Hand-over note: walking mascot for a connector maker

I visited a maker of site distribution boards and industrial connectors. Their fair team wants one life-size humanoid mascot for their stand. It should look built from their own range: wall boxes, CEE plugs and sockets, breakers. It is posed by hand, stays as posed, and its eyes light up. It does not move by itself. One figure, no repeat order.

**What they need**
- Height 1.55 to 1.95 m, in a lively walking stance. Floor space at most 0.9 × 1.25 m.
- Complete mass under 55 kg. Two people set it up, and no single lift may exceed 30 kg.
- Each hand holds a rubber plug or coupler, 21 mm across its neck, up to 0.5 kg.
- Shoulders hold 15 N m and elbows 8 N m, all day.
- The head turns at least 50° each way. The arms go from hanging to 80° forward, the elbows from straight to 80°, and the hands turn 75° each way.
- It stands up to a 60 N push on the chest, from front or back, and to being posed. Where visitors can reach it, it may be screwed to the boarded floor with 8 mm screws.
- Dry exhibition hall. Supply 12 V from an outside adapter, 0.2 W. Nothing else is live.

**Goods it must match**
- IEC 60309, 16 A five-pole: plug shroud 56.1 mm, socket bore 57.3 mm. 32 A: 63.4 and 64.6 mm.
- CEE 7/3 panel sockets: 50 mm flange, holes 38 mm apart.
- EN 60715 rail, breaker modules 17.5 to 18 mm wide.

The customer sells us catalogue goods at cost. They will pay about €15,000 for the finished figure.

**Our means**
We have the usual exhibition builder's joinery, metal shop, machine tools, paint booth and wiring bench. Outside suppliers cover castings, mouldings, sheet work, printed plastics, extrusions, springs, rubber, glass and circuit boards.

# The design

**What the figure has to withstand**

The payload is 0.5 kg at about 0.6 m from the shoulder, which is 2.9 N m. An arm of about 2.3 kg at 0.2 m adds 4.5 N m. The shoulder therefore needs about 7.5 N m, and the 15 N m asked for is twice that. At the elbow, forearm and payload need about 2.5 N m.

The 60 N push acts about 1.33 m above the floor, which gives 80 N m. Posing is worse. A shoulder that slips at 15.8 N m, gripped 0.1 m from its axis, takes 158 N. At 1.27 m height that is 200 N m on the base, and this sizes the base.

**1. Real goods where they stay whole, prints where they change**

Flap sockets, angled panel sockets, breakers and rails are bought and used as sold. The site helmet only loses its harness. Limbs and boxes need keys, webs and seats that no catalogue part has.
- Moulding them loses on price: there are dozens of different housings, and a few simple moulds would use up the €15,000.
- Gutting and drilling real plugs leaves thin walls where the arm's clamping force must pass.

So the altered housings are PA12, printed from powder and painted, mostly with 3 mm walls. They keep the standard shroud and bore diameters. Connectors at their true size also set the scale: two long plugs and two sockets in each thigh and shin give 345 and 413 mm, and the figure stands 1,755 mm over its helmet.

**2. Steel carries, nylon shows**

A printed shell that carried the body would creep. Inside the chest, a flat hip bar, a square-tube spine and two shoulder bars are welded to 6 mm cheeks and a neck plate. Spacers 8 mm thick pass through windows in the box walls, so the M8 bolts clamp steel only.

**3. A stride that cannot fold**

Posable hips and knees would need joints that hold the whole body, and nobody asked for them. Each leg is one 20 × 2 mm steel tube, locked by set screws in welded sleeves. The left leg is straight and leans 20°. The right is bent 40° at the knee.

Two such tubes have a second moment of area of 9,300 mm⁴ together. One 30 × 2 mm post behind the hips adds 17,300 mm⁴. Even if the post took the whole posing load, 200 N m on its 1,155 mm³ would be 173 MPa, under the 235 MPa yield.

The hip brackets pass the same load on. In 4 mm sheet they would reach about 213 MPa and yield at 200 × 235 / 213 = 221 N m, which a close grip on a screwed-down figure exceeds. Hips and feet therefore have brackets of 5 mm sheet, which brings the hips to 213 × (4 / 5)² = 136 MPa.

**4. A base that two people can lift**

A full plate of 800 × 1,100 × 8 mm weighs 55 kg, which fails the lift limit. Cut to four tapered arms it weighs 23 kg. It rests on pads at the arm ends only, 528 mm before and behind its middle and 378 mm to each side.

At 44 kg in all, tipping forward or back takes 44 × 9.81 × 0.528 = 228 N m, against 200 for posing a hanging arm. A 900 mm plate would give 185 N m and tip.

Feet and post are held by twelve M8 bolts from above, so the plate travels by itself. Four 9 mm holes take the screws into the stand's floor.

**5. Joints that slip before anything breaks**

Toothed detents hold well, but only in steps, and a shove loads their teeth. Friction gives any pose and limits the load.

| Joint | Spring force | Friction | Holds | Asked |
|---|---|---|---|---|
| Shoulder | 1,310 N | two phenolic rings, 17.2 mm mean radius, 0.35 | 15.8 N m | 15 |
| Elbow | 1,530 N | two washers, 9.0 mm, 0.35 | 9.7 N m | 8 |
| Neck | 300 N | two rings, 17.2 mm, 0.35 | 3.6 N m | – |

Disc springs in series keep the force steady as the linings wear. The stop pin keys the shoulder's and neck's rings and pressure plates, so nothing turns on the springs. That pin in an arc slot also ends the travel: −20° to 90° at the shoulder, ±60° at the neck.

**6. An elbow made of four angled sockets**

Angled sockets of 22.5° set flange to flange and lid to lid turn the arm by 4 × 22.5 = 90°. A plain lid hinge on a 4 mm pin would look right but could not be set to hold 8 N m. So a steel fork and a 12 mm aluminium tongue replace one lid's hinge, on the same axis.

In the upper arm, a core turned from 19 mm hexagon bar, with M12 ends, takes the bending. Two disc springs press plugs and socket together, with 1,500 N at first and less as the nylon creeps. Three keys on each shroud carry the twist.

**7. Fingers in place of contact pins**

Five brass wires of 4 mm stand on the standard 26.5 mm contact circle of an acetal disc. Thumb and forefinger wrap the rubber neck by 250° in opposite senses. Their radius is 0.6 mm under size, so they squeeze it.

**8. Covers that close although prints vary**

Two chest prints may differ by 1 mm. Each cover therefore sits on two spigots only, one in a round seat and one in a slot that points at it. The screws pass oversize holes and only clamp.

**9. Light in the eyes**

Two blue LEDs in series, at about 3.2 V each, and a 360 Ω resistor on the eye board take (12 − 6.4) / 360 = 16 mA: 12 × 0.016 = 0.19 W. The two-core lead climbs inside the left leg, whose tube is straight, and passes the neck in an outside loop. Jack, 1 A fuse and switch sit on a panel in the left heel.

**How it is made**
- Housings, lids, feet, window hinges and catches: PA12, powder printed.
- Plates and brackets: S235, laser-cut, bent where needed. Bends are plain, with a 5 mm inside radius on the 5 mm brackets.
- Pivots, arm cores and elbow sleeves: free-cutting steel, turned. Neck post, forearm cores and elbow sleeves get a milled flat.
- Bushes and finger carriers: acetal, turned. Friction linings: phenolic laminate, laser-cut.
- Windows: acrylic, formed hot, with 5° draft.
- Frame, leg and post tubes: steel, sawn or bent. Elbow tongues: aluminium, laser-cut. Fingers: brass wire, bent. Lid springs: stainless wire, coiled.
- Bought: six flap sockets, three angled sockets, twelve breakers, rails, helmet, disc springs, fasteners and electrical parts.

**How it goes together**
1. Weld and paint frame, post and brackets, but leave friction faces bare.
2. Thread sockets and plugs onto the leg tubes, then add feet and hips and lock the sleeves.
3. Bolt legs and post loosely to the plate. Slots take up the scatter of the welds. Bolt on the chest's rear half with its frame, then tighten.
4. Fit neck, lead, rails and breakers, then close the hips.
5. Stack the elbow hinges at the bench, build the arms and nut them to the cheeks. Close the chest.
6. Fit the head and set its friction, then add eye board, face and helmet.
7. With the plate screwed down, set the arms' friction and pose the figure.

For service, the shoulder's friction nut is reached behind its flap socket. The neck's is reached with the face off.

**Check against the brief**

| Target | Verdict |
|---|---|
| Height 1.55 to 1.95 m | Met, 1,755 mm |
| Floor space 0.9 × 1.25 m | Met at the floor, 800 × 1,100 mm; an arm raised straight forward reaches about 0.14 m past the plate with its plug |
| Mass under 55 kg | Estimated at 44 to 50 kg; to be weighed |
| Lifts under 30 kg | Plate 23 kg; figure estimated at 21 to 27 kg, to be weighed |
| Payload 0.5 kg | Joints suffice by calculation; finger grip to be tested |
| Shoulder 15, elbow 8 N m | 15.8 and 9.7 by calculation; to be tested for a whole day, since the friction value is assumed |
| Neck ±50°, shoulder and elbow to 80°, wrist ±75° | Met: neck ±60°, shoulder to 90°, elbow 0 to 90°, wrist ±90°. The shoulder has its whole range only with the elbow straight, the wrist with the elbow half open |
| 60 N push | Met against tipping: 80 N m against 228 |
| Posing | Gripped 0.1 m from the shoulder's axis, 200 N m against 228 with the arm hanging; to be tested. Missed if a laden arm is raised by that grip, since its weight raises the 200 to about 240 N m at 35°, or if gripped within 0.09 m: the loose figure then tips, and must be screwed down before anyone poses it, in the workshop too; the buyer must allow the screws also where visitors cannot reach it. The hip brackets reach about 136 MPa of their 235 MPa yield; on a screwed-down plate they bend from about 345 N m, which takes a grip within 0.06 m. Thicker hip brackets must be worked out before release, and the post's share, since alone it would yield at 271 N m |
| 12 V, 0.2 W | Met: 0.19 W at 3.2 V per LED, 0.20 W at 3.0 V; measure them, and fit 390 Ω if they lie lower |
| Dry hall, nothing else live | Met: frame painted, pivots zinc-plated; sockets, breakers and the lead in the hands are dead |
| Goods to match | Met: shrouds 56.1 and 63.4 mm, bores 57.3 and 64.6, flap socket holes 38 apart, cut-outs for 18 mm modules |
| Look of the range | Standard faces kept; for the customer to judge |
| €15,000 | Not costed; parts and hours must be priced before release |

Three more weak spots stay open. A deliberate shove at the shoulders, about 179 N from the front or 128 N from the side, tips the loose figure, so it is screwed down wherever visitors can reach it. The plate sags by an estimated 5 to 7 mm of its 10 mm pad height; whether posing presses it to the floor must be worked out. The shoulder has only 5% in hand over its rating: with friction under 0.333 it needs stronger springs.

design.py (build123d, millimetres) builds the pieces and their assembly, and ends with product, the parts list, where each made piece names the folder of its shop programs. Its other words: bodies: what moves as one, the first standing still; joins: how the copies of a body hold; joints: a tree, each at 0 in the pose drawn; flexible: thin and springy; stops: copies that meet at the end of a range; springs: their two ends; cables: drawn only; order: each copy with the way it comes from, and how far; show: about six seconds of the product at work; prop: only held or worked on; bends: pressed aside as the other moves; yearly: how many are made in a year; spec: the ratings, loads, sizes and flows of such a product; drives: what moves each axis; tools: tool points with their payload. Part 1 of 4:

FILE: design.py
"""Trade fair mascot of wall boxes and IEC 60309 connectors on a steel frame. It is posed by hand; its eyes light up."""

from collections import defaultdict
from functools import cache
from math import acos, atan2, cos, degrees, hypot, radians, sin, tan

from build123d import *


# ---- Pose and ranges. Left and right are the figure's own; it faces -y.
head_turn, neck_swing = -27, 60
shoulder_pitch = {"left": 35, "right": 66}
shoulder_back, shoulder_up = -20, 90
elbow_clock = {"left": 12, "right": -20}
wrist_clock, wrist_swing = 170, 90
stride = 20  # the right thigh leans forward, the left back

# ---- Walls, plates and fits
wall = 3
play, glue_gap = 0.3, 0.15  # between printed faces
seam_break = 0.8
plate_t, bracket_t, bracket_r = 6, 5, 5  # hip brackets of 4 would yield at 221 N m on the base
pilot, small_pilot = 3.3, 2.3  # for tapping screws 4.2 and 2.9
m3_clear, m4_clear, m6_clear, m8_clear, m12_clear = 3.4, 4.5, 6.6, 9, 12.5
boss_d, small_boss_d = 10, 7
locator_h, locator_lead, locator_float = 2, 0.5, 0.6  # a cover sits on two spigots, and the second floats so far each way in a slot
lead_d, clip_reach, clip_t, clip_boss_h = 5, 8, 2.4, 7  # the lamp lead and its clips
lead_way, lead_way_y = (18, 14), 2  # lets the lead's plug through from hip to chest

# ---- IEC 60309 faces: plug shroud and socket bore
shroud_16, bore_16 = 56.1, 57.3  # 16 A, five poles
bore_16_4p, bore_16_3p = 50.4, 44.3  # 16 A, four and three poles
shroud_32, bore_32 = 63.4, 64.6  # 32 A
contact_circle, contact_depth = 26.5, 37
key_w, key_h = 5, 2.6
arm_keys = (180, 70, -70)  # the standard key, and two more that carry the arm's twist
socket_wall = 4.4

# ---- Flap lids
lid_t, lid_floor, lid_rim, lid_arm_slope = 8, 3.5, 5.5, 6
pin_d, pin_out, pin_drop = 4, 11, 14.5  # the pin lies outside the barrel and below the mouth
knuckle_w, knuckle_r, lug_t, lug_r = 20, 6, 6, 7
lug_gap = knuckle_w + 2 * play
swing_hole_d = 4.5  # runs on a hinge pin
lid_open = {"box": 0, "plug": 69.5}  # an arm's lids lie on the hooks of its plugs, a leg's on the locking rings
lid_stop = {"box": 80, "plug": 95}
flap_heel, flap_heel_r = 10.5, 2  # so far from its pin a leg's flap bears on the ring
# Lid spring: 29 N mm shut, 86 on a plug and 107 at its stop, against 9 for a lid's weight and 37 for a leg's flap
coil_wire, coil_r, coil_turns, coil_pitch, coil_preload, coil_legs = 1, 3.5, 9.75, 1.05, 35, (10, 9)
coil_room_r, coil_room_w = 4.6, 12.6

# ---- Arms
arm_socket_d = 66
arm_tilt, arm_socket_l = 22.5, 33
elbow_bend = 4 * arm_tilt
arm_flange, arm_flange_holes, flange_t = 78, 65, 5
flange_rim, flange_rib = 1.5, (3, 8)
spigot_l, web_t = 10, 5  # the shrouds are cut short
web_depth, web_ring_t, web_pocket_d = spigot_l + 0.5, 12, 30
web_hub_d, web_hub_h, web_lead = 48, 6, 0.8
link_relief = 1  # the elbow link's boss and nose end so far short of hub and washer
plug_l, plug_end_t, hand_rim = 71, 10, 8
collar_d, plug_waist_d = 62, 42
hook_w, collar_notches = 8, 8
# A plug's hook: (r, z) of its foot, of its face's root and of its tip, and its angle from +y
arm_hook, hand_hook = ((25, 38), (20, 59), (32.1, 59), 0), ((22.5, 51), (26.5, 22), (35, 36), 45)
core_d, core_shank_d, core_hex, core_head_l, core_stub = 12, 14, 19, 8, 18  # M12 ends, turned from hexagon bar
core_float = 2.5  # room before the upper core's shoulder and tip, which short prints, their squeeze and creep take up
core_flat, keyed_washer_d = 4.5, 26  # the flat lies so far from the axis
weld_nut_hole = 14.8  # takes the collar of a DIN 929 M12 nut
bush_d, bush_flange_d, waist_gap = 18, 26, 1
clock_r, clock_pin_l = 16, 20
clock_holes = {side: [elbow_clock[side] / 2 + turn + 180 * k for k in range(2)] for side, turn in (("left", 0), ("right", 90))}
wrist_lug_r, wrist_lug_h, wrist_lug_arc = (13.5, 19.5), 4.5, 50
carrier_d, carrier_t, carrier_sunk, carrier_screw_r, carrier_screw_turn = 52, 16, 2, 21.5, 20
contact_d, contact_mouth_d, terminal_z, carrier_edge = 4.2, 6.4, -7, 0.6
terminal_tap_l, terminal_drill_l = 3.6, 4.8  # past the finger's near side
finger_d, finger_root, finger_joint, finger_bend_r = 4, 14, 5, 6
finger_run_in, finger_wrap, finger_knuckle_r, finger_squeeze = 11, 250, 10.5, 0.6
finger_chamfer = 0.8

# ---- Shoulders
shoulder_x, shoulder_y, shoulder_z = 146, -24, 213  # z above the chest's floor
shoulder_w, shoulder_top, shoulder_low = 72, 44, -54
shoulder_top_x, shoulder_slope, abduction = 58, 24, 16
arm_offset, shoulder_barrel_l, shoulder_floor_t = 50, 42, 5
shoulder_socket_z = 12
shoulder_cover_t, shoulder_seam = 21, (1, 0.6)  # the seam of its cover: width and depth
shoulder_screws = [(y, 31) for y in (-23, 23)]
shoulder_bend_r = 8

# ---- Friction joints. Phenolic on bare metal is taken at 0.35, acetal on nylon at 0.2, metal on metal at 0.15
pivot_flange_d, ring_t, pressure_t = 48, 2, 4
pivot_stub, pivot_stud, journal_d, journal_play = 20, 38, 14, 0.05
neck_spigot_d, neck_spigot_l, neck_flat = 16, 5, 6.3  # its flat clocks the neck post in the frame
pivot_stack = 2 * ring_t + plate_t + pressure_t
journal_l = pivot_stack - 2  # it ends inside the pressure plate, which slides on it: thin sheet may take 1.1 of the 2, and wear the rest
stop_r, stop_pin_d, stop_pin_l, stop_seat_d = 17, 6, 30, 5.98
washer_t, wide_washer_t, slot_washer_t, set_screw_l = 2.5, 1.6, 4, 6
disc_springs = {  # DIN 2093: bore, rim, thickness, fitted height and free height
    "Shoulder spring": (12.2, 25, 1, 1.23, 1.8),  # 1,310 N on two rings hold 15.8 N m; the rating is 15, and arm and payload ask 7.5
    "Neck spring": (12.2, 25, 0.7, 1.4, 1.6),  # 300 N on two rings hold 3.6 N m
    "Wrist spring": (12.2, 25, 0.9, 1.2, 1.6),  # 710 N hold 3 N m; hand and payload ask 0.2
    "Elbow spring": (10.2, 20, 1.1, 1.21, 1.55),  # 1,530 N on two washers hold 9.7 N m; the rating is 8, and forearm and payload ask 2.5
    "Core spring": (12.2, 25, 1.25, 1.62, 1.95),  # 1,500 N
    "Link spring": (6.2, 18, 0.8, 1.1, 1.5)}  # 900 N
in_series = {"Shoulder spring": 5, "Neck spring": 3, "Wrist spring": 2, "Elbow spring": 3, "Core spring": 2}
# Setting, whatever the sheets measure and again after wear: draw the springs flat, then go back by four flats of a shoulder's nut,
# or by a third of a turn of an elbow's screw. A hanging arm then slips at 55 N on its elbow; 30 degrees of the nut change that by 3 %

# ---- Elbow hinge: a steel fork and an aluminium tongue in the place of a lid's lugs and arm
elbow_eye_r, elbow_bore, elbow_sink_d, elbow_head_d, elbow_screw_l = 12, 6.2, 14.2, 13.44, 25  # ISO 10642 M6
elbow_journal_d, sleeve_edge, leaf_t, leaf_h, leaf_l = 10, 0.3, 2, 10, 36
elbow_journal_l, elbow_collar_d, elbow_collar_l, elbow_flat = 17.5, 14, 8, 6  # the sleeve can be drawn in by 2.1 more before it meets anything
tongue_t, tongue_h, tongue_tail, heel_l = 12, 11, 26, 15
fork_h, fork_l, fork_pin_y = 14, 60, -30
fork_gap, leaf_float = 24, 1.6  # the gap takes the thickest stack with its springs free
leaf_x = -tongue_t / 2 - ring_t - leaf_t
collar_x = leaf_x - in_series["Elbow spring"] * disc_springs["Elbow spring"][3]
fork_x = {"Sunk fork plate": tongue_t / 2 + ring_t, "Keyed fork plate": tongue_t / 2 + ring_t - fork_gap - plate_t}

# ---- Chest
chest_w, chest_h, chest_back, chest_front, chest_seam = 274, 278, 56, -71, -28
chest_kink, chest_lean, waist_h, waist_slope = 156, 4, 70, 30
chest_notch, chest_notch_y = 24, 18
chest_screws = [(x, z) for x in (-127, 127) for z in (22, 166, 268)]
chest_locators, chest_locator_d = chest_screws[1::3], 8  # at the two middle screws
chest_screw_clear, chest_screw_well = 5.5, 9.5  # they take up the 1 mm by which two prints of this size differ
chest_seat, side_notch_z, side_latch, side_latch_z = 6, 86, (32, 11), 14
recess_w, recess_h, recess_z, recess_depth = 248, 74, 112, 6
schuko_x, schuko_z = (-93, -31, 31, 93), 110
waist_top, panel_tilt = 32.5, 20  # the upper screws of the three sockets lie in one line
waist_sockets = {  # x, bore, poles, length, flange, pitch of its holes
    "Four-pole": (-87, bore_16_4p, 4, 29, 70, 56), "Five-pole": (0, bore_16, 5, 33, 75, 60), "Three-pole": (87, bore_16_3p, 3, 27, 70, 56)}
chest_breakers, chest_rail_z, chest_rail_y, chest_rail_l = 5, 211, -5, 200
chest_window, chest_window_v, chest_hinge_x = (242, 82), 47, (-84, 84)
roundel_d, roundel_h, roundel_v = 22, 1.5, 108
gland_at = (55, 18)
terminal_bar_x, terminal_bar_z, terminal_bar_holes = (-62, 62), 166, 60
hip_plug_at, hip_plug_holes, stand_y = (56, 90), 26, 36

# ---- Wall boxes: the head and the two hips
box_w, box_d, box_h, box_seam, box_taper = 124, 120, 212, -2, 3
box_screws = [(x, z) for x in (-56.5, 56.5) for z in (32, 180)]
box_locators, box_locator_d = box_screws[:2], 6.8  # at the two screws of one side
box_seat, box_screw_clear = 8, 5  # the holes take up the 0.6 mm by which two prints of this size differ
apron_w = 108  # the base's floor runs on under the cover
box_socket_z, box_socket_l = 51, 21
box_window, box_window_z, box_panel_seam_z = (104, 76), 148, 105
box_rail_z, box_rail_y, box_rail_l, box_rail_holes = 143, 1, 116, 104
hip_breakers = {"left": 4, "right": 3}
hip_x, hip_y = 78, 16
insert_d, insert_tail_d, insert_screws = 47, 28, 38

# ---- Windows, breakers and rails (DIN 43880, EN 60715)
window_h, window_t, window_draft, window_r, window_gap = 15, 2.1, 5, 9, 0.1  # the wall as drawn down from 2.5 sheet
hinge_l, hinge_r, hinge_gap = 44, 5, 8
hinge_rise = {"Box": 6, "Chest": (window_h + window_gap + roundel_h) / 2}  # the chest's window opens until it lies flat on the cover
catch_t, catch_w, catch_gap, catch_top, catch_barb = 1.4, 16, 1.6, 11.4, 0.9  # 5 N bend its arm aside, and 9 N pull it open
catch_x, catch_bar = {"Box": 32, "Chest": 0}, {"Box": 22, "Chest": 140}
window_swing = {"chest": 180, "head": 63.5, "left hip": 102.5, "right hip": 102.5}
module_w, module_most, nose_h, end_stop_w = 17.5, 18, 45, 8  # the cut-outs take the widest modules
rail_w, rail_depth = 35, 7.5
schuko_flange, schuko_holes, schuko_flange_t, schuko_hole_d = 50, 38, 3, 43  # CEE 7/3 panel socket
flap_swing = 90  # of the bought sockets' lids

# ---- Neck, head and hat
neck_w, neck_d, neck_h, neck_y = 84, 55, 90, -18
neck_post_d, neck_flange_t, neck_screw_z = 20, 9, 12
neck_box_screws = [(x, 16) for x in (-32, 32)]
head_plate_w, head_plate_holes, head_forward = 76, 58, 10
head_lead_at, head_clip_at = (46, 44), (-10, 110)
ear_y, ear_z, ear_flange, ear_holes = 28, 118, (58, 72), (46, 60)
ear_barrel_d, ear_l, ear_ring_d, ear_ring_l, ear_cap_t = 58, 34, 84, 17, 2
eye_x, eye_z, eye_d = 35, 166, 10
board_w, board_h, board_t, board_holes, board_gap = 88, 30, 1.6, 40, 7
board_r, board_hole_d, lamp_pitch, header_pitch = 2, 3.2, 2.54, 2.5  # JST XH header
hat_y, hat_z, hat_half_w, hat_r, hat_wall = -7, 196, 95, 108, 2.5
hat_rim_z, hat_dip, hat_peak = 177, 27, 43
hat_rib_w, hat_rib_h = 92, 4
hat_holes, hat_pad = [(94, 190), (117, 186)], (6.5, -1)  # the harness's holes: bearing from the front and height; their pads' outer and inner faces
cradle_t, cradle_arm_w, cradle_screws = 4, 9, [(x, y) for x in (-46, 46) for y in (9, 47)]

leg_socket_d, leg_socket_l, knee_socket_l = 76, 52, 34
leg_flange, leg_flange_holes, knee_flange, knee_flange_holes = 92, (50, 62), 92, 78
leg_pin_r, leg_pin_drop, leg_lid_d, leg_lid_t = 52, 35, 96, 14
ring_d, ring_l, ring_lip, leg_collar_t = 104, 32, 3, 2
ring_screw_z = -12
bayonet_play = 0.5  # under the lugs, so that the ring turns as far as its screw
bayonet_z, bayonet_h, bayonet_lug, bayonet_turn, bayonet_ramp, ring_skirt = -11, 4, (2.4, 10), 30, 2, 5
leg_spigot_l, leg_plug_d, leg_waist_d, rib_d, rib_from_waist = 12, 63, 48, 70, 32
thigh_plug_l, shin_plug_l = 129, 163
leg_core_d, leg_core_wall, leg_bend_r, leg_bush_d, leg_bush_flange_d = 20, 2, 60, 26, 44
sleeve_d, sleeve_l, sleeve_bore, sleeve_screws = 32, 36, 20.5, (17, 29)
leg_out, leg_y = 13, -10  # in the hip box
bracket_w = 92
foot_w, foot_h, foot_heel, foot_toe, toe_h = 124, 120, 75, -160, 55
sole_gap, ankle_way_d = 1, 14
foot_ears, foot_tongue_y = (180, 42, -21), 120  # the bracket's sole runs out under the foot: width, length and place of its ears
foot_bolts = [(s * x, y) for s in (-1, 1) for x, y in ((75, foot_ears[2]), (26, 100))]
floor_slot, post_slot = (19, 11), (17, 9)  # they take up the scatter of the welded legs and post
supply_panel, supply_opening, supply_screws, supply_z = (104, 62), (80, 50), (92, 48), 46
supply_x, supply_row, supply_clip_at = {"jack": 27, "fuse": 0, "switch": -27}, 10, (16, -10)

tube, tube_wall, tube_r, vent_d = 25, 2, 3, 4
frame_y = chest_back - wall - tube / 2
hip_bar_l, hip_bar_t, shoulder_bar_z, cheek_x = 216, 12, 235, 132
spacer, spacer_t, spacer_bolts, frame_gap = (62, 24), 8, (-18, 18), 1  # spacers pass through the boxes' walls, so that bolts clamp steel only
back_screws, back_thread_l = (-35, 35), 11
neck_plate_w = 40
post_d, post_y, post_bend_r, post_z = 30, 335, 90, 100
post_foot, post_foot_holes = (54, 120), (28, 88)
post_plate = (226, 44)
floor_w, floor_l, floor_t, floor_y, pad_h = 800, 1100, 8, 45, 10
floor_waist_w, floor_waist_y, floor_notch_y = 370, (-15, 310), (-110, 390)  # four tapered arms run out from there; front and back
floor_tip, floor_tip_r, floor_bay_r, floor_chamfer = 40, 22, 80, 0.5
hold_down_pitch = (690, 980)  # for four 8 mm screws into the stand's floor, where visitors can reach the figure
hand_hole, hand_holes = (120, 34), [(130, 35), (-130, 225)]

# ---- What the hands hold: place of the neck's middle in the hand, then its bearing and tilt
held_neck_d = 21
held = {"right": ((-34, -21, 16), 141, 29), "left": ((-20, -4, 34), 105, 86)}
grips = {"right": [(0, -10, -1), (4, 19, 1)], "left": [(0, 16, -1), (3, -13, 1)]}  # contact, station on the neck, way round

finger_bearings = {"right": {1: -130, 2: -80, 3: -40}, "left": {1: -165, 2: -10, 4: 105}}  # contact: the way that a free finger bends
free_fingers = {"right": ("Finger", 22, 52, 12), "left": ("Curled finger", 8, 19, 28)}  # piece, height of its bend and of its tip, and the tip's offset

# ---- Heights that follow
floor_z = pad_h + floor_t
thigh_l = leg_socket_l + 2 * thigh_plug_l + waist_gap + knee_socket_l
shin_l = leg_socket_l + 2 * shin_plug_l + waist_gap + knee_socket_l
hip_z = floor_z + foot_h + (thigh_l + shin_l) * cos(radians(stride))
chest_z = hip_z + box_h
sleeve_seat = (wall + bracket_t) / cos(radians(stride))
core_over = sleeve_seat + sleeve_l + 2
pivot_flange_t = shoulder_x - ring_t - cheek_x
neck_post_l = neck_h + wall + 2 * frame_gap  # the post clears neck box and chest, and is drawn onto steel only
nut_h, lock_nut_h = 10.8, 14.4
web_back = web_depth + web_t
core_tail = round(web_back + washer_t + in_series["Core spring"] * disc_springs["Core spring"][3] + lock_nut_h + 2)  # from the socket's mouth
upper_core_seat = core_tail + 2 * plug_l + waist_gap + shoulder_barrel_l + shoulder_floor_t
wrist_floor = core_head_l + web_back + plug_l + waist_gap + plug_end_t  # from the back of the forearm core's head
fore_core_l = wrist_floor + pressure_t + 20
thread_lead = 1.2
hip_bar_z = wall + frame_gap + hip_bar_t / 2
post_plate_y = hip_y + box_d / 2 - wall + spacer_t

MIN = (Align.CENTER, Align.CENTER, Align.MIN)
MAX = (Align.CENTER, Align.CENTER, Align.MAX)
CUT = Mode.SUBTRACT
FLIP = Rot(0, 180, 0)  # face to face, hinges on the same side
FRONT = Rot(90, 0, 0)  # z to the front, y up
BACK = Rot(-90, 0, 0) * Rot(0, 0, 180)  # z to the back, y up
SIDE = {"left": 1, "right": -1}


def square(w, h=None):
    return [(x * w / 2, y * (h or w) / 2) for x in (-1, 1) for y in (-1, 1)]


def polar(r, angle):
    """A point at r, turned by angle from +y."""
    return (-r * sin(radians(angle)), r * cos(radians(angle)))


def outline(plane, points):
    with BuildSketch(plane) as sketch:
        Polygon(*points, align=None)
    return sketch.sketch


def upright(y):
    """The plane across the figure at y, looking to the front."""
    return Plane.XZ.offset(-y)


def arc_slot(radius, width, start, end):
    """A slot about the origin for a stop pin; its ends are angles from +y."""
    with BuildSketch() as sketch:
        with BuildLine():
            path = CenterArc((0, 0), radius, 90 + start, end - start)
        SlotArc(path, width)
    return sketch.sketch


def sector(inner, outer, middle, arc):
    """A piece of a ring, about the angle middle from +y."""
    start, end = middle - arc / 2, middle + arc / 2
    with BuildSketch() as sketch:
        with BuildLine():
            ThreePointArc(polar(outer, start), polar(outer, middle), polar(outer, end))
            Line(polar(outer, end), polar(inner, end))
            ThreePointArc(polar(inner, end), polar(inner, middle), polar(inner, start))
            Line(polar(inner, start), polar(outer, start))
        make_face()
    return sketch.sketch


def mouth(tilt, length):
    """An angled socket's mouth, seen from its flange: z out of the mouth, y toward the hinge."""
    return Rot(tilt, 0, 0) * Pos(0, 0, length)


arm_mouth = mouth(arm_tilt, arm_socket_l)
leg_mouth = mouth(stride, leg_socket_l)
knee_mouth = mouth(stride, knee_socket_l)
arm_pin_r = arm_socket_d / 2 + pin_out
shoulder_floor = Pos(0, 0, shoulder_low) * Rot(0, -abduction, 0) * Pos(arm_offset, 0, 0) * Rot(180, 0, 0) * Rot(0, 0, -90)
shoulder_mouth = shoulder_floor * Pos(0, 0, shoulder_barrel_l)
shoulder_face = Pos(shoulder_top_x + (shoulder_top - shoulder_socket_z) * tan(radians(shoulder_slope)), 0, shoulder_socket_z) * Rot(0, 90 - shoulder_slope, 0) * Rot(0, 0, -90)
chest_panel = Pos(0, chest_front, chest_kink) * Rot(90 - chest_lean, 0, 0)
waist_panel = Pos(0, chest_front + waist_h / 2 * tan(radians(waist_slope)), waist_h / 2) * Rot(90 + waist_slope, 0, 0)
waist_places = {kind: waist_panel * Pos(sizes[0], waist_top - sizes[-1] / 2) for kind, sizes in waist_sockets.items()}
box_panel = Pos(0, -box_d / 2, 0) * FRONT
box_mouth = box_panel * Pos(0, box_socket_z, box_socket_l)
leg_in_hip = {side: Pos(s * leg_out, leg_y, 0) for side, s in SIDE.items()}
ear_places = [Pos(s * box_w / 2, ear_y, ear_z) * Rot(0, 0, s * 90) * FRONT for s in (1, -1)]
heel_panel = Pos(0, foot_heel, supply_z) * BACK
heel = {name: heel_panel * Pos(x, supply_row, wall) for name, x in supply_x.items()}
heel_clip = heel_panel * Pos(*supply_clip_at, -clip_boss_h) * FLIP
head_clip = Location(upright(box_d / 2 - wall - clip_boss_h)) * Pos(*head_clip_at)
hip_spacers = [Pos(0, frame_y - hip_y, box_h - wall - frame_gap), Pos(0, box_d / 2 - wall, post_z) * BACK]
hat_places = [Pos(s * hat_half_w * sin(radians(turn)), hat_y - hat_r * cos(radians(turn)), z) * Rot(0, 0, s * turn) * FRONT for s in (-1, 1) for turn, z in hat_holes]
carrier_screws = [polar(carrier_screw_r, carrier_screw_turn + 180 * k) for k in range(2)]
contacts = [polar(contact_circle / 2, 180 + 72 * k) for k in range(5)]


# ======== Flap lids and their lugs

def lugs(barrel_d, pin_r=arm_pin_r, drop=pin_drop, foot=40, radius=lug_r, hole=pin_d):
    """Two hinge lugs on a barrel, in the frame of its mouth; they run out at depth foot."""
    root = barrel_d / 2 - socket_wall - 3
    with BuildPart() as part:
        with BuildSketch(Plane.YZ.offset(lug_gap / 2), Plane.YZ.offset(-lug_gap / 2 - lug_t)):
            with Locations((pin_r, -drop)):
                Circle(radius)
            Polygon((root, -drop + radius), (root, -foot), (barrel_d / 2, -foot), (pin_r, -drop), align=None)
            make_hull()
            with Locations((pin_r, -drop)):
                Circle(hole / 2, mode=CUT)
        extrude(amount=lug_t)
    return part.part


def sprung_lugs(kind, foot, barrel_d=arm_socket_d, pin_r=arm_pin_r, drop=pin_drop):
    """A ledge from lug to lug holds the spring's leg, and a tooth in the lid's knuckle stops it when open"""
    root, ledge, stop = barrel_d / 2 - pin_r - 2.5, coil_r + coil_wire / 2, -90 - lid_stop[kind]
    with BuildPart() as part:
        add(lugs(barrel_d, pin_r, drop, foot))
        with BuildSketch(Plane.YZ), Locations((pin_r, -drop)):
            Polygon((root, ledge), (-8, ledge), (-8, ledge + 2.4), (root, ledge + 2.4), align=None)
        extrude(amount=lug_gap / 2 + 1, both=True)
        with BuildSketch(Plane.YZ), Locations((pin_r, -drop)):
            Polygon((root, -coil_room_r), (root, -13), polar(knuckle_r + 1, stop), polar(coil_room_r + 0.1, stop), align=None)
        extrude(amount=coil_room_w / 2 - play, both=True)
    return part.part


def hooded_lugs(foot):
    """The lugs of an arm's socket, with the sloping wall between them behind the lid's knuckle."""
    r, top = arm_socket_d / 2, -pin_drop - lug_r
    with BuildPart() as part:
        add(sprung_lugs("plug", foot))
        extrude(outline(Plane.YZ, [(r - 3, top), (arm_pin_r + 3, top), (r, -foot), (r - 3, -foot)]), lug_gap / 2 + 1, both=True)
    return part.part


def socket_bore(bore, depth, keys=(180,), key_l=leg_spigot_l + 1):
    """The room in a socket's mouth: bore, lead-in and keyways."""
    r = bore / 2
    with BuildPart() as part:
        revolve(outline(Plane.XZ, [(0, -depth), (r, -depth), (r, -1), (r + 1, 0), (r + 1, 1), (0, 1)]), Axis.Z)
        with Locations(*[Rot(0, 0, angle) * Pos(0, r) for angle in keys]):
            Box(key_w + 2 * play, 2 * key_h, min(depth, key_l), align=MAX)
    return part.part


def lid_arm(pin_r, drop, disc_r, slope=0):
    """The arm from a lid's pin, at the origin, to the rim of its disc."""
    root, top = disc_r - pin_r - 5, drop + lid_t
    with BuildPart() as part:
        with BuildSketch(Plane.YZ):
            Polygon((root, drop), (root, top), (-2 - slope, top), (knuckle_r, drop - 1 - 2 * slope), (knuckle_r, 0), (-knuckle_r, 0), (-knuckle_r - slope / 2, drop), align=None)
            Circle(knuckle_r)
        extrude(amount=knuckle_w / 2, both=True)
    return part.part


def lid_disc(disc_d, thick, grips=0):
    """A lid's cup, with its rim on z = 0 and its finger tab toward -y."""
    with BuildPart() as part:
        Cylinder(disc_d / 2, thick, align=MIN)
        fillet(part.edges().sort_by(Axis.Z)[-1], 3)
        with BuildSketch():
            if grips:
                with PolarLocations(disc_d / 2 - 1, grips, 15):
                    Circle(2.5)
            else:
                with Locations((0, 4 - disc_d / 2)):
                    Circle(8)
        extrude(amount=thick - 4)
        Cylinder(disc_d / 2 - lid_rim, thick - lid_floor, align=MIN, mode=CUT)
        with Locations((0, 0, thick)):
            Cylinder(disc_d / 2 - 10, 0.6, align=MAX, mode=CUT)  # label field
            if grips:
                Cylinder(disc_d / 6, 1, align=MAX)  # hub
    return part.part


def flap_lid(disc_d, pin_r, thick=lid_t, slope=0):
    """A shut lid, with its pin along x at the origin."""
    with BuildPart() as part:
        with Locations((0, -pin_r, pin_drop)):
            add(lid_disc(disc_d, thick))
        add(lid_arm(pin_r, pin_drop, disc_d / 2, slope))
        Cylinder(pin_d / 2, knuckle_w, rotation=(0, 90, 0), mode=CUT)
    return part.part


def spring_room():
    """What a sprung lid's knuckle lacks: the pin's running hole, room for the coils and a pocket for the leg"""
    leg, r = coil_r + coil_wire / 2, coil_room_r
    with BuildPart() as part:
        Cylinder(swing_hole_d / 2, knuckle_w, rotation=(0, 90, 0))
        with BuildSketch(Plane.YZ):
            Polygon((-10, -8), (8, -8), (8, 0), (0, 0), (0, r), (-2, r), (-2, coil_legs[1] + 1), (-leg, coil_legs[1] + 1), (-leg, r), (-10, r), align=None)
            Circle(r)
        extrude(amount=coil_room_w / 2, both=True)
    return part.part


def make_socket_lid():
    with BuildPart() as part:
        add(flap_lid(arm_socket_d + 3, arm_pin_r, slope=lid_arm_slope))
        add(spring_room(), mode=CUT)
    return part.part


def coil_sweep(kind):
    """The angle through which a lid's spring is wound as it sits."""
    return 360 * coil_turns + lid_open[kind]


def lid_spring(kind):
    """Opening the lid winds it tighter."""
    half = coil_sweep(kind) / 720 * coil_pitch
    with BuildPart() as part:
        with BuildSketch(Plane.YZ):
            Circle(coil_r + coil_wire / 2 + 0.02)
            Circle(coil_r - coil_wire / 2 - 0.02, mode=CUT)
        extrude(amount=half + coil_wire / 2 + 0.02, both=True)
        for at, length in zip(coil_ends(kind), coil_legs):
            with Locations(at):
                Cylinder(coil_wire / 2, length, align=MIN)
    return part.part


def coil_ends(kind):
    """Where the fixed and the moving leg leave the coils, with z along each."""
    half = coil_sweep(kind) / 720 * coil_pitch
    return Pos(half, 0, coil_r) * FRONT, Rot(-lid_open[kind], 0, 0) * Pos(-half, -coil_r, 0)


def make_box_lid_spring():
    return lid_spring("box")


def make_plug_lid_spring():
    return lid_spring("plug")


def make_leg_flap():
    """The pale flap of a watertight socket, with its pin along x at the origin. Its boss carries the red cap."""
    r = leg_lid_d / 2 - lid_rim - play
    ring_y = ((ring_d / 2 - 1) ** 2 - (coil_room_w / 2) ** 2) ** 0.5 - leg_pin_r
    _, heel_y, heel_z = (Rot(lid_open["plug"], 0, 0) * Pos(0, ring_y + flap_heel_r, flap_heel)).position
    with BuildPart() as part:
        with Locations((0, -leg_pin_r, leg_pin_drop + lid_t)):
            Cylinder(r, wall, align=MAX)
            Cylinder(15, leg_lid_t - lid_floor - lid_t, align=MIN)
        add(lid_arm(leg_pin_r, leg_pin_drop, r))
        with BuildSketch(Plane.YZ.offset(coil_room_w / 2), Plane.YZ.offset(-knuckle_w / 2)):  # heels
            SlotCenterPoint((-knuckle_r, heel_z), (heel_y, heel_z), 2 * flap_heel_r)
        extrude(amount=(knuckle_w - coil_room_w) / 2)
        add(spring_room(), mode=CUT)
    return part.part


def make_leg_cap():
    with BuildPart() as part:
        add(lid_disc(leg_lid_d, leg_lid_t, grips=12))
        with Locations((0, leg_lid_d / 2)):
            Box(knuckle_w + 2 * play, 20, lid_t + play, align=MIN, mode=CUT)  # notch for the flap's arm
    return part.part


# ======== Chest

@cache
def chest_shell():
    top_y = chest_front + (chest_h - chest_kink) * tan(radians(chest_lean))
    low_y = chest_front + waist_h * tan(radians(waist_slope))
    side = outline(Plane.YZ, [(chest_back, 0), (chest_back, chest_h), (top_y, chest_h), (chest_front, chest_kink), (chest_front, waist_h), (low_y, 0)])
    corners = [(s * chest_w / 2, z) for s in (-1, 1) for z in (0, chest_h)]
    with BuildPart() as room:
        extrude(offset(side, -wall, kind=Kind.INTERSECTION, mode=Mode.PRIVATE), chest_w / 2 - wall, both=True)
        with BuildSketch(upright(chest_notch_y - wall)), Locations(*corners):
            Rectangle(2 * (chest_notch + wall), 2 * (chest_notch + wall))
        extrude(amount=-chest_back, mode=CUT)
        with BuildSketch(upright(chest_notch_y)), Locations(*chest_screws):
            Circle(7.5)
        extrude(amount=chest_notch_y - chest_front, mode=CUT)
    with BuildPart() as part:
        extrude(side, chest_w / 2, both=True)
        fillet([e for e in part.edges() if abs(e.center().X) > 1 or e.center().Z > chest_h - 1 or e.center().Y > 0], 4)
        with BuildSketch(upright(chest_notch_y)), Locations(*corners):
            RectangleRounded(2 * chest_notch, 2 * chest_notch, 6)  # recesses for the wall screws
        extrude(amount=-chest_back, mode=CUT)
        add(room.part, mode=CUT)
    return part.part


def chest_half(keep):
    with BuildPart() as part:
        add(chest_shell())
        split(bisect_by=upright(chest_seam), keep=keep)
        if keep == Keep.BOTTOM:
            chamfer(part.faces().sort_by(Axis.Y)[0].outer_wire().edges(), seam_break)
        with Locations((0, shoulder_y, shoulder_z)):
            Cylinder(pivot_flange_d / 2 + 2, chest_w, rotation=(0, 90, 0), mode=CUT)
        with BuildSketch(Plane.XY.offset(chest_h)), Locations((0, neck_y)):  # way for the neck post
            RectangleRounded(neck_post_d + 2 * frame_gap, neck_post_d + 4 * frame_gap, 2)
        extrude(amount=-wall - 1, mode=CUT)
    return part.part


def spacer_window():
    with BuildPart() as part:
        with BuildSketch():
            RectangleRounded(spacer[0] + 1, spacer[1] + 1, 4)
        extrude(amount=spacer_t)
    return part.part


def clip_boss():
    """z = 0 is the clip's seat."""
    with BuildPart() as part:
        Cylinder(small_boss_d / 2 + 0.5, clip_boss_h, align=MAX)
    return part.part


def locator(d):
    """A spigot on a base's seam, with its lead-in"""
    with BuildPart() as part:
        Cylinder(d / 2, locator_h, align=MIN)
        chamfer(part.edges().sort_by(Axis.Z)[-1], locator_lead)
    return part.part


def locator_seats(spots, d):
    """A cover's seats for its two spigots: a round one, and a slot that points at it"""
    fixed, floating = spots
    with BuildPart() as part:
        with BuildSketch():
            with Locations(fixed):
                Circle(d / 2 + play)
            with Locations(floating):
                SlotCenterToCenter(2 * locator_float, d + 2 * play, rotation=degrees(atan2(floating[1] - fixed[1], floating[0] - fixed[0])))
        extrude(amount=locator_h + play)
    return part.part


def make_chest_base():
    inside = chest_back - wall
    rail_bosses = [(s * (chest_rail_l / 2 - 10), chest_rail_z) for s in (-1, 1)]
    bar_bosses = [(x + s * terminal_bar_holes / 2, terminal_bar_z) for x in terminal_bar_x for s in (-1, 1)]
    plug_bosses = [(hip_plug_at[0] + s * hip_plug_holes / 2, hip_plug_at[1]) for s in (-1, 1)]
    with BuildPart() as part:
        add(chest_half(Keep.BOTTOM))
        for spots, y, d, hole in ((rail_bosses, chest_rail_y + rail_depth, boss_d + 3, pilot),
                                  (bar_bosses + plug_bosses, stand_y, small_boss_d + 1, small_pilot)):
            with BuildSketch(upright(inside)), Locations(*spots):
                Circle(d / 2)
            extrude(amount=inside - y)
            with Locations(upright(y)), Locations(*spots):
                Hole(hole / 2, 15)
        with Locations(upright(chest_seam)):
            with Locations(*chest_locators):
                add(locator(chest_locator_d))
            with Locations(*chest_screws):
                Hole(pilot / 2, 16)
        with Locations(*[Pos(s * hip_x, hip_y, -box_h) * hip_spacers[0] for s in (-1, 1)]):
            add(spacer_window(), mode=CUT)
        with Locations((hip_x, hip_y + lead_way_y, 0)):
            Box(*lead_way, wall, align=MIN, mode=CUT)
        with Locations(upright(inside)), Locations(*[(x, hip_bar_z) for x in back_screws]):
            Cylinder(m4_clear / 2 + 0.5, wall, align=MAX, mode=CUT)
        with Locations((0, neck_y, chest_h)), Locations(*neck_box_screws):
            Hole(2.75, wall + 1)
        with BuildSketch(*[Plane.YZ.offset(s * chest_w / 2) for s in (-1, 1)]), Locations((chest_seam + 4 + side_latch[0] / 2, side_latch_z)):
            RectangleRounded(*side_latch, 2)  # latch frames
            Rectangle(side_latch[0] - 8, side_latch[1] - 5, mode=CUT)
        extrude(amount=1.5, both=True)
        with Locations(*[(s * chest_w / 2, chest_seam + 14, side_notch_z) for s in (-1, 1)]):
            Box(2, 4, 14, mode=CUT)  # latch notches
        with Locations((*gland_at, chest_h)):
            Hole(8.2, wall + 1)
    return part.part


def window_frame(size, hinges, rise):
    """Sealing land and hinge lugs for a window, about its middle."""
    w, h = size
    with BuildPart() as part:
        with BuildSketch():
            RectangleRounded(w - 7, h - 7, window_r - 3.5)
            RectangleRounded(w - 11, h - 11, window_r - 5.5, mode=CUT)
        extrude(amount=1.5)
        with BuildSketch(*[Plane.YZ.offset(x + s * (hinge_l / 2 + play + 2.5)) for x in hinges for s in (-1, 1)]):
            with Locations((h / 2 + hinge_gap, rise)):
                Circle(hinge_r)
                Rectangle(2 * hinge_r, rise, align=(Align.CENTER, Align.MAX))
                Circle(swing_hole_d / 2, mode=CUT)
        extrude(amount=2.5, both=True)
    return part.part


def catch_place(kind, size):
    """The foot of a window's lower wall where its catch sits, from the window's middle."""
    return Pos(catch_x[kind], -size[1] / 2, 0)


def catch_slot():
    """The catch's barb hooks behind its upper edge"""
    with BuildPart() as part:
        with Locations((0, 0.1 - catch_t - catch_gap, 0)):
            Box(catch_w + 4 * play, catch_t + catch_barb + 1.6, 2 * wall + 6, align=(Align.CENTER, Align.MAX, Align.CENTER))
    return part.part


def schuko_seat():
    """Bosses behind a wall for a flap socket, and its openings; the wall's face is z = 0."""
    with BuildPart() as bosses:
        with Locations(Pos(0, 0, -1)), Locations(*square(schuko_holes)):
            Cylinder(small_boss_d / 2, 8, align=MAX)
    with BuildPart() as holes:
        Cylinder(schuko_hole_d / 2, 12, align=MAX)
        with Locations(*square(schuko_holes)):
            Cylinder(small_pilot / 2, 10, align=MAX)
    return bosses.part, holes.part


def make_chest_cover():
    recess_y = chest_front + recess_depth
    bosses, holes = schuko_seat()
    with BuildPart() as part:
        add(chest_half(Keep.TOP))
        with BuildSketch(upright(chest_front + 1)), Locations((0, recess_z)):
            Rectangle(recess_w + 2 * wall, recess_h + 2 * wall)
        extrude(amount=1 - recess_depth - wall)
        with BuildSketch(upright(chest_front)), Locations((0, recess_z)):
            RectangleRounded(recess_w + 2, recess_h + 2, 4)
        extrude(amount=-recess_depth, taper=10, mode=CUT)
        with Locations(upright(recess_y)), Locations(*[(x, schuko_z) for x in schuko_x]):
            add(bosses)
            add(holes, mode=CUT)
        with Locations(chest_panel):
            with Locations((0, chest_window_v)):
                add(window_frame(chest_window, chest_hinge_x, hinge_rise["Chest"]))
                with Locations(catch_place("Chest", chest_window)):
                    add(catch_slot(), mode=CUT)
            with Locations((0, roundel_v)):
                Cylinder(roundel_d / 2 + 1.5, 1, align=MAX, mode=CUT)
                with Locations((0, 0, roundel_h)):
                    Cone(roundel_d / 2, roundel_d / 2 - 2, roundel_h + 1, align=MAX)
        with Locations((0, chest_front, chest_rail_z)):
            Box(chest_breakers * module_most + 1, 24, nose_h + 1, mode=CUT)
        for kind, at in waist_places.items():
            with Locations(at):
                Hole(26, 10)
                with Locations(*square(waist_sockets[kind][-1])):
                    Hole(m4_clear / 2, 5)
        with Locations(upright(chest_seam)):
            add(locator_seats(chest_locators, chest_locator_d), mode=CUT)
            with Locations(*chest_screws):
                Hole(chest_screw_clear / 2, chest_seat)
                with Locations((0, 0, chest_seat)):
                    Cylinder(chest_screw_well / 2, 50, align=MIN, mode=CUT)
    return part.part


# ======== Windows

def window_form(size, inset):
    """A window's outside, or with an inset the room under it."""
    w, h = size
    with BuildPart() as part:
        with BuildSketch():
            RectangleRounded(w - 2 * inset, h - 2 * inset, window_r - inset)
        extrude(amount=window_h - inset, taper=window_draft)
        fillet(part.edges().group_by(Axis.Z)[-1], 5 - inset)
    return part.part


def window(size):
    with BuildPart() as part:
        add(window_form(size, 0))
        add(window_form(size, window_t), mode=CUT)
    return part.part


def make_chest_window():
    return window(chest_window)


def make_box_window():
    return window(box_window)


def window_hinge(rise):
    """Its leaf is glued to the window's top wall."""
    lean = tan(radians(window_draft))
    low, high, leaf = 1 - rise, 10 - rise, 0.04 - hinge_gap
    with BuildPart() as part:
        with BuildSketch(Plane.YZ):
            Circle(hinge_r)
            Polygon((leaf - lean, low), (0, low), (0, high), (leaf - 10 * lean, high), align=None)
            Circle(pin_d / 2, mode=CUT)
        extrude(amount=hinge_l / 2, both=True)
    return part.part


def make_chest_hinge():
    return window_hinge(hinge_rise["Chest"])


def make_box_hinge():
    return window_hinge(hinge_rise["Box"])


def window_catch(kind):
    """A finger bar that is glued to the window's lower wall, and a springy arm whose barb has a ramp each way."""
    lean, arm = tan(radians(window_draft)), -catch_t - catch_gap
    wall_at = lambda z, out=0.0: (z * lean - 0.05 - out, z)
    under, crest = catch_top - catch_t, -wall - catch_barb
    with BuildPart() as part:
        bar = [wall_at(1), wall_at(under), (wall_at(under)[0], catch_top), (-9, catch_top), (-9, under), wall_at(under, catch_t), wall_at(1, catch_t)]
        extrude(outline(Plane.YZ, bar), catch_bar[kind] / 2, both=True)
        barb = [(arm, -wall + 0.1), (arm + 0.1 + catch_barb, crest), (arm + 0.1 + catch_barb, crest - 0.4), (arm - 0.4, crest - 3)]
        extrude(outline(Plane.YZ, [(arm, catch_top), *barb, (arm - catch_t, crest - 3), (arm - catch_t, catch_top)]), catch_w / 2, both=True)
    return part.part


def make_chest_catch():
    return window_catch("Chest")


def make_box_catch():
    return window_catch("Box")


# ======== Wall boxes

def box_base():
    front = -box_d / 2 + wall + play
    with BuildPart() as part:
        with BuildSketch(upright(box_seam)):
            RectangleRounded(box_w, box_h, 4, align=(Align.CENTER, Align.MIN))
        extrude(amount=box_seam - box_d / 2)
        fillet(part.edges().group_by(Axis.Y)[-1], 2)
        chamfer(part.edges().group_by(Axis.Y)[0], seam_break)
        with BuildSketch(upright(box_seam)):
            with Locations((0, box_h / 2)):
                RectangleRounded(box_w - 2 * wall, box_h - 2 * wall, 1)
            with Locations(*box_screws):
                Circle(boss_d / 2, mode=CUT)
        extrude(amount=box_seam - box_d / 2 + wall, mode=CUT)
        with Locations((0, front, 0)):
            Box(apron_w - 2 * play, box_seam - front + 2, wall, align=(Align.CENTER, Align.MIN, Align.MIN))
        with Locations(upright(box_seam)):
            with Locations(*box_locators):
                add(locator(box_locator_d))
            with Locations(*box_screws):
                Hole(pilot / 2, 15)
    return part.part


def hip_base(side):
    inside = box_d / 2 - wall
    rail_bosses = [(s * box_rail_holes / 2, box_rail_z) for s in (-1, 1)]
    with BuildPart() as part:
        add(box_base())
        with BuildSketch(upright(inside)), Locations(*[(s * (box_rail_holes / 2 + 2), box_rail_z) for s in (-1, 1)]):
            RectangleRounded(14, 12, 3)
        extrude(amount=inside - box_rail_y - rail_depth)
        with Locations(upright(box_rail_y + rail_depth)), Locations(*rail_bosses):
            Hole(pilot / 2, 15)
        with Locations(leg_in_hip[side]):
            Hole(15, wall + 1)
            with Locations(*square(*leg_flange_holes)):
                Hole(m4_clear / 2, wall + 1)
        with Locations(*hip_spacers):
            add(spacer_window(), mode=CUT)
        if side == "left":
            with Locations((0, lead_way_y, box_h)):
                Box(*lead_way, wall, align=MAX, mode=CUT)
    return part.part


def make_left_hip_base():
    return hip_base("left")


def make_right_hip_base():
    return hip_base("right")


def make_head_base():
    with BuildPart() as part:
        add(box_base())
        with Locations(*ear_places), Locations(*square(*ear_holes)):
            with Locations((0, 0, -1)):
                Cylinder(small_boss_d / 2 - 0.5, 7, align=MAX)
            Hole(small_pilot / 2, 9)
        with Locations(head_clip):
            add(clip_boss())
            Hole(small_pilot / 2, clip_boss_h + 1)
        with Locations((0, head_forward, 0)):
            Hole(pivot_flange_d / 2 + 1, wall + 1)
            with Locations(*square(head_plate_holes)):
                Cylinder(boss_d / 2, 10, align=MIN)
                Hole(pilot / 2, 11)
        with Locations(*[(x, y, box_h) for x, y in cradle_screws]):
            Cylinder(boss_d / 2, 12, align=MAX)
            Hole(pilot / 2, 13)
        with Locations((*head_lead_at, 0)):
            Hole(6.2, wall + 1)
    return part.part


def box_cover():
    front = -box_d / 2
    bore_floor = contact_depth + wall

    def tapered(inset):
        with BuildPart() as form:
            for y, w in ((box_seam, box_w), (front + inset, box_w - 2 * box_taper)):
                with BuildSketch(upright(y)), Locations((0, box_h / 2)):
                    RectangleRounded(w - 2 * inset, box_h - 2 * inset, 4 - inset)
            loft()
            if inset:
                with BuildSketch(upright(box_seam)), Locations(*box_screws):
                    SlotOverall(17, 14)
                extrude(amount=box_d, mode=CUT)
            else:
                fillet(form.edges().group_by(Axis.Y)[0], 2)
                chamfer(form.edges().group_by(Axis.Y)[-1], seam_break)
        return form.part

    with BuildPart() as part:
        add(tapered(0))
        add(tapered(wall), mode=CUT)
        with Locations((0, front + wall, 0)):
            Box(apron_w, box_d, 2 * wall + 2 * play, align=(Align.CENTER, Align.MIN, Align.CENTER), mode=CUT)
        with Locations(upright(box_seam)):
            add(locator_seats(box_locators, box_locator_d), mode=CUT)
            with Locations(*box_screws):
                Hole(box_screw_clear / 2, box_seat)
        with BuildSketch(upright(box_seam - box_seat)), Locations(*[(x + (4 if x > 0 else -4), z) for x, z in box_screws]):
            SlotCenterToCenter(8, 9)  # screw channels, open to the side
        extrude(amount=box_d, mode=CUT)
        with Locations(box_panel * Pos(0, box_window_z)):
            add(window_frame(box_window, [0], hinge_rise["Box"]))
            with Locations(catch_place("Box", box_window)):
                add(catch_slot(), mode=CUT)
        with Locations(box_panel * Pos(0, box_panel_seam_z)):
            Box(box_w, 1, 1.2, mode=CUT)  # seam between the window's panel and the socket's
        with Locations(box_mouth):
            Cylinder(arm_socket_d / 2, bore_floor, align=MAX)
            add(sprung_lugs("box", box_socket_l + 1))
            add(socket_bore(bore_16, contact_depth, key_l=contact_depth), mode=CUT)
            Hole(insert_tail_d / 2 + play, bore_floor + 1)
            with Locations(*[(s * insert_screws / 2, 0) for s in (-1, 1)]):
                Hole(m3_clear / 2, bore_floor + 1)
    return part.part


def make_hip_cover():
    with BuildPart() as part:
        add(box_cover())
        with Locations(box_panel * Pos(0, box_rail_z)):
            Box(4 * module_most + 1, nose_h + 1, 2 * wall + 1, mode=CUT)
    return part.part


def make_blanking_strip():
    """Closes the half module on each side of the right hip's three breakers."""
    with BuildPart() as part:
        Box(module_most / 2, nose_h + 0.6, wall, align=MAX)
        with Locations((0, 0, -wall)):
            Box(module_most / 2, nose_h + 12, 2, align=MAX)
    return part.part


def make_head_cover():
    with BuildPart() as part:
        add(box_cover())
        with Locations(box_panel * Pos(0, eye_z)):
            with Locations(*[(s * eye_x, 0) for s in (-1, 1)]):
                Hole(eye_d / 2 + play, wall + 1)
            with Locations(*[(s * board_holes / 2, 0, -wall - board_gap) for s in (-1, 1)]):
                Cylinder(small_boss_d / 2, board_gap + 1, align=MIN)
                Cylinder(small_pilot / 2, board_gap + 1.5, align=MIN, mode=CUT)
    return part.part


# ======== Neck, ears, eyes and hat

def make_neck_box():
    with BuildPart() as part:
        with BuildSketch():
            RectangleRounded(neck_w, neck_d, 3)
        extrude(amount=neck_h)
        fillet(part.edges().group_by(Axis.Z)[-1], 2.5)
        with BuildSketch():
            RectangleRounded(neck_w - 2 * wall, neck_d - 2 * wall, 1)
            Circle(neck_post_d / 2 + wall, mode=CUT)  # tube round the post
            Rectangle(12, neck_d, mode=CUT)
            with Locations(*[(x * 1.1, y + 3) for x, y in neck_box_screws]):  # corner posts
                RectangleRounded(boss_d + 7, boss_d + 7, 4, mode=CUT)
        extrude(amount=neck_h - wall, mode=CUT)
        Hole(neck_post_d / 2 + play)
        with Locations(*neck_box_screws):
            Cylinder(pilot / 2, 13, align=MIN, mode=CUT)
        with Locations((0, stop_r, neck_h)):
            Hole(stop_pin_d / 2 + play, 7.5)
        with Locations(upright(-neck_d / 2) * Pos(0, neck_screw_z)):
            CounterBoreHole(pilot / 2, 4.3, neck_d / 2 - neck_post_d / 2 - 16, neck_d / 2)
    return part.part


def make_ear_inlet():
    with BuildPart() as part:
        with BuildSketch():
            RectangleRounded(*ear_flange, 5)
            with Locations(*square(*ear_holes)):
                Circle(m3_clear / 2, mode=CUT)
        extrude(amount=schuko_flange_t)
        Cylinder(ear_barrel_d / 2 - 1, ear_l, align=MIN)
        chamfer(part.edges().sort_by(Axis.Z)[-1], 0.6)
        Hole(ear_barrel_d / 2 - 1 - wall)
    return part.part


def make_ear_ring():
    """z = 0 is the lip that holds the cap."""
    r, bore, top = ear_ring_d / 2, ear_barrel_d / 2 - 1 + glue_gap, 3
    with BuildPart() as part:
        revolve(outline(Plane.XZ, [(bore - 2.5, 0), (bore - 2.5, top), (r, top), (r, top - ear_ring_l), (r - wall, top - ear_ring_l), (r - wall, -1),
                                   (bore + wall, -1), (bore + wall, top - ear_ring_l), (bore, top - ear_ring_l), (bore, 0)]), Axis.Z)
        fillet(part.edges().group_by(Axis.Z)[-1].sort_by(SortBy.LENGTH)[-1], 3.5)
    return part.part


def make_ear_cap():
    with BuildPart() as part:
        Cylinder(ear_barrel_d / 2 - 1.2, ear_cap_t, align=MIN)
        with Locations((0, 0, ear_cap_t)):
            Cone(ear_barrel_d / 2 - 4, ear_barrel_d / 2 - 6, 2.5, align=MIN)
    return part.part


def make_eye_board():
    with BuildPart() as part:
        with BuildSketch():
            RectangleRounded(board_w, board_h, board_r)
            with Locations(*[(s * board_holes / 2, 0) for s in (-1, 1)]):
                Circle(board_hole_d / 2, mode=CUT)
            with Locations(*[(s * eye_x + t * lamp_pitch / 2, 0) for s in (-1, 1) for t in (-1, 1)]):
                Circle(0.45, mode=CUT)
            with Locations(*[(s * header_pitch / 2, 0) for s in (-1, 1)]):
                Circle(0.5, mode=CUT)
        extrude(amount=board_t)
    return part.part


def hat_ring(out, z, dip=0.0, peak=0.0):
    """A ring round the hat, out from the crown's foot: it dips at the nape and runs out into the peak."""
    points = []
    for angle in range(0, 360, 10):
        from_front = min(angle, 360 - angle)
        nape = sin(radians(90 * min(max((from_front - 75) / 80, 0), 1))) ** 2
        brow = cos(radians(90 * min(from_front / 72, 1))) ** 1.4 if from_front < 72 else 0
        points.append(((hat_half_w + out + 0.2 * peak * brow) * sin(radians(angle)), hat_y - (hat_r + out + peak * brow) * cos(radians(angle)), z - dip * nape))
    return Wire([Edge.make_spline(points, periodic=True, parameters=list(range(37)))])

def hat_crown(inset):
    """Half an ellipsoid about x, with the broad rib that runs from brow to nape."""
    a, r, rib = hat_half_w - inset, hat_r - inset, hat_rib_w / 2 - inset
    rise = lambda x, more=0: (x, r * (1 - (x / a) ** 2) ** 0.5 + more)
    with BuildPart() as part:
        with BuildSketch(Plane.XY.shift_origin((0, hat_y, 0)).offset(hat_z)):
            Ellipse(a, r)
            with BuildLine():
                ThreePointArc(rise(3 - rib, hat_rib_h), rise(0, hat_rib_h - 1), rise(rib - 3, hat_rib_h))
                Polyline(rise(rib - 3, hat_rib_h), rise(rib, -1), rise(-rib, -1), rise(3 - rib, hat_rib_h))
            make_face()
            split(bisect_by=Plane.XZ, keep=Keep.BOTTOM)
        revolve(axis=Axis((0, hat_y, hat_z), (1, 0, 0)), revolution_arc=180)
    return part.part


def make_hard_hat():
    """The shell of a site helmet, without its harness. z = 0 is the floor of the head, and x = y = 0 the neck."""
    rim = hat_rim_z
    band = [hat_ring(-2, hat_z + 15), hat_ring(3, hat_z + 10), hat_ring(5, rim + 18, hat_dip * 0.4, hat_peak * 0.08), hat_ring(8, rim + 9, hat_dip * 0.85, hat_peak * 0.4),
            hat_ring(13, rim + 3, hat_dip, hat_peak), hat_ring(13, rim, hat_dip, hat_peak), hat_ring(5.5, rim + 6, hat_dip * 0.85, hat_peak * 0.36),
            hat_ring(2, rim + 16, hat_dip * 0.4, hat_peak * 0.05), hat_ring(-5, hat_z + 8)]
    with BuildPart() as part:
        add(hat_crown(0))
        add(Solid.make_loft(band, ruled=True))
        add(hat_crown(hat_wall), mode=CUT)
        with Locations(*[at * Pos(0, 0, hat_pad[0]) for at in hat_places]):
            Cylinder(4.5, hat_pad[0] - hat_pad[1], align=MAX)
            Cylinder(4.2, 5, align=MIN, mode=CUT)
            Hole(m4_clear / 2, 10)
        with BuildSketch(*[Plane.YZ.offset(s * hat_half_w) for s in (-1, 1)]):
            with Locations(*[(hat_y + 20 + 16 * k, hat_z + 64 - 7 * k) for k in range(4)]):
                Circle(2)  # vents
            with Locations((hat_y + 78, hat_z - 21)):
                RectangleRounded(7, 9, 2)  # slots for the chin strap
        extrude(amount=50, both=True, mode=CUT)
    return part.part


def make_hat_cradle():
    """It takes the harness's place: a plate on the head's roof, and an arm to each of the shell's four holes. Drawn in the hat's frame."""
    spots = [(x, y - head_forward) for x, y in cradle_screws]
    with BuildPart() as part:
        for at in hat_places:
            top = box_h + cradle_t + 6 - at.position.Z
            with BuildSketch(Plane(at * Rot(0, -90, 0))):
                Polygon((hat_pad[1], -4.5), (hat_pad[1], 4.5), (-6, 4.5), (-14, top), (-36, top), (-36, top - 9), (-20, top - 20), (-20, -4.5), align=None)
            extrude(amount=cradle_arm_w / 2, both=True)
            with Locations(at * Pos(0, 0, hat_pad[1])):
                Hole(pilot / 2, 13)
        with Locations((0, -head_forward, box_h)):
            Box(box_w + 2, box_d + 2, box_h, align=MAX, mode=CUT)
        with BuildSketch(Plane.XY.offset(box_h)), Locations((0, (spots[0][1] + spots[1][1]) / 2)):
            RectangleRounded(box_w + 2, 58, 5)
            RectangleRounded(60, 26, 6, mode=CUT)
        extrude(amount=cradle_t)
        with Locations(*[(x, y, box_h + cradle_t) for x, y in spots]):
            Hole(m4_clear / 2, cradle_t + 1)
            Cylinder(4.5, 10, align=MIN, mode=CUT)
    return part.part


# ======== Angled flange sockets and plugs

def angled_socket(barrel_d, tilt, length, flange, hinge, ribbed=False):
    """Flange, barrel, key nose and lugs, still solid; the flange's back is z = 0."""
    with BuildPart() as part:
        with Locations(mouth(tilt, length)):
            Cylinder(barrel_d / 2, length + 25, align=MAX)
            with Locations((0, 2 - barrel_d / 2, 0)):
                Cylinder(4.5, leg_spigot_l + 3, align=MAX)
            add(hinge)
        split(bisect_by=Plane.XY.offset(1))
        with BuildSketch():
            RectangleRounded(flange, flange, 7)
        extrude(amount=flange_t)
        if ribbed:
            with BuildSketch(Plane.XY.offset(flange_t)):
                RectangleRounded(flange, flange, 7)
                RectangleRounded(flange - 2 * flange_rim, flange - 2 * flange_rim, 7 - flange_rim, mode=CUT)
                with Locations(*square(arm_flange_holes)):
                    Circle(8, mode=CUT)  # room for a spanner
            extrude(amount=flange_rim)
            for s in (-1, 1):
                rib = [(s * (flange / 2 - 1), flange_t), (s * (barrel_d / 2 - 2), flange_t + flange_rib[1]), (s * (barrel_d / 2 - 2), flange_t)]
                extrude(outline(upright(-flange_rib[0]), rib), flange_rib[0] / 2, both=True)
    return part.part


def shroud_keys():
    with BuildPart() as part:
        with Locations(*[Rot(0, 0, angle) * Pos(0, shroud_16 / 2) for angle in arm_keys]):
            Box(key_w, 2 * key_h, spigot_l - 1, align=MAX)
    return part.part


def webbed_socket(pocket, bore):
    """A web takes the contact insert's place, with a pocket behind it"""
    with BuildPart() as part:
        add(angled_socket(arm_socket_d, arm_tilt, arm_socket_l, arm_flange, hooded_lugs(44), ribbed=True))
        with Locations(arm_mouth):
            add(socket_bore(bore_16, web_depth, arm_keys), mode=CUT)
            with Locations((0, 0, -web_depth - web_ring_t)):
                Cylinder(bore_16 / 2, 40, align=MAX, mode=CUT)
            Hole(bore / 2, 20)
        extrude(arm_mouth * Pos(0, 0, -web_back) * pocket, -20, mode=CUT)
        with Locations(*square(arm_flange_holes)):
            Hole(m4_clear / 2, flange_t + 1)
    return part.part


def make_arm_socket():
    """A hub inside the plug's shroud stiffens the web under the disc springs"""
    bore = core_shank_d + 0.5
    with BuildSketch() as pocket:
        Circle(web_pocket_d / 2)
    with BuildPart() as part:
        add(webbed_socket(pocket.sketch, bore))
        with Locations(arm_mouth * Pos(0, 0, web_hub_h - web_depth)):
            Cylinder(web_hub_d / 2, web_hub_h + 1, align=MAX)
            CounterSinkHole(bore / 2, bore / 2 + web_lead, web_hub_h + web_t, counter_sink_angle=90)
    return part.part


def make_wrist_socket():
    """Its pocket keeps the head of the forearm's core from turning."""
    with BuildSketch() as pocket:
        RegularPolygon(core_hex / 2 + 0.2, 6, major_radius=False)
    return webbed_socket(pocket.sketch, core_shank_d + 0.5)


elbow_pin = Pos(0, arm_pin_r, -pin_drop)  # from the mouth
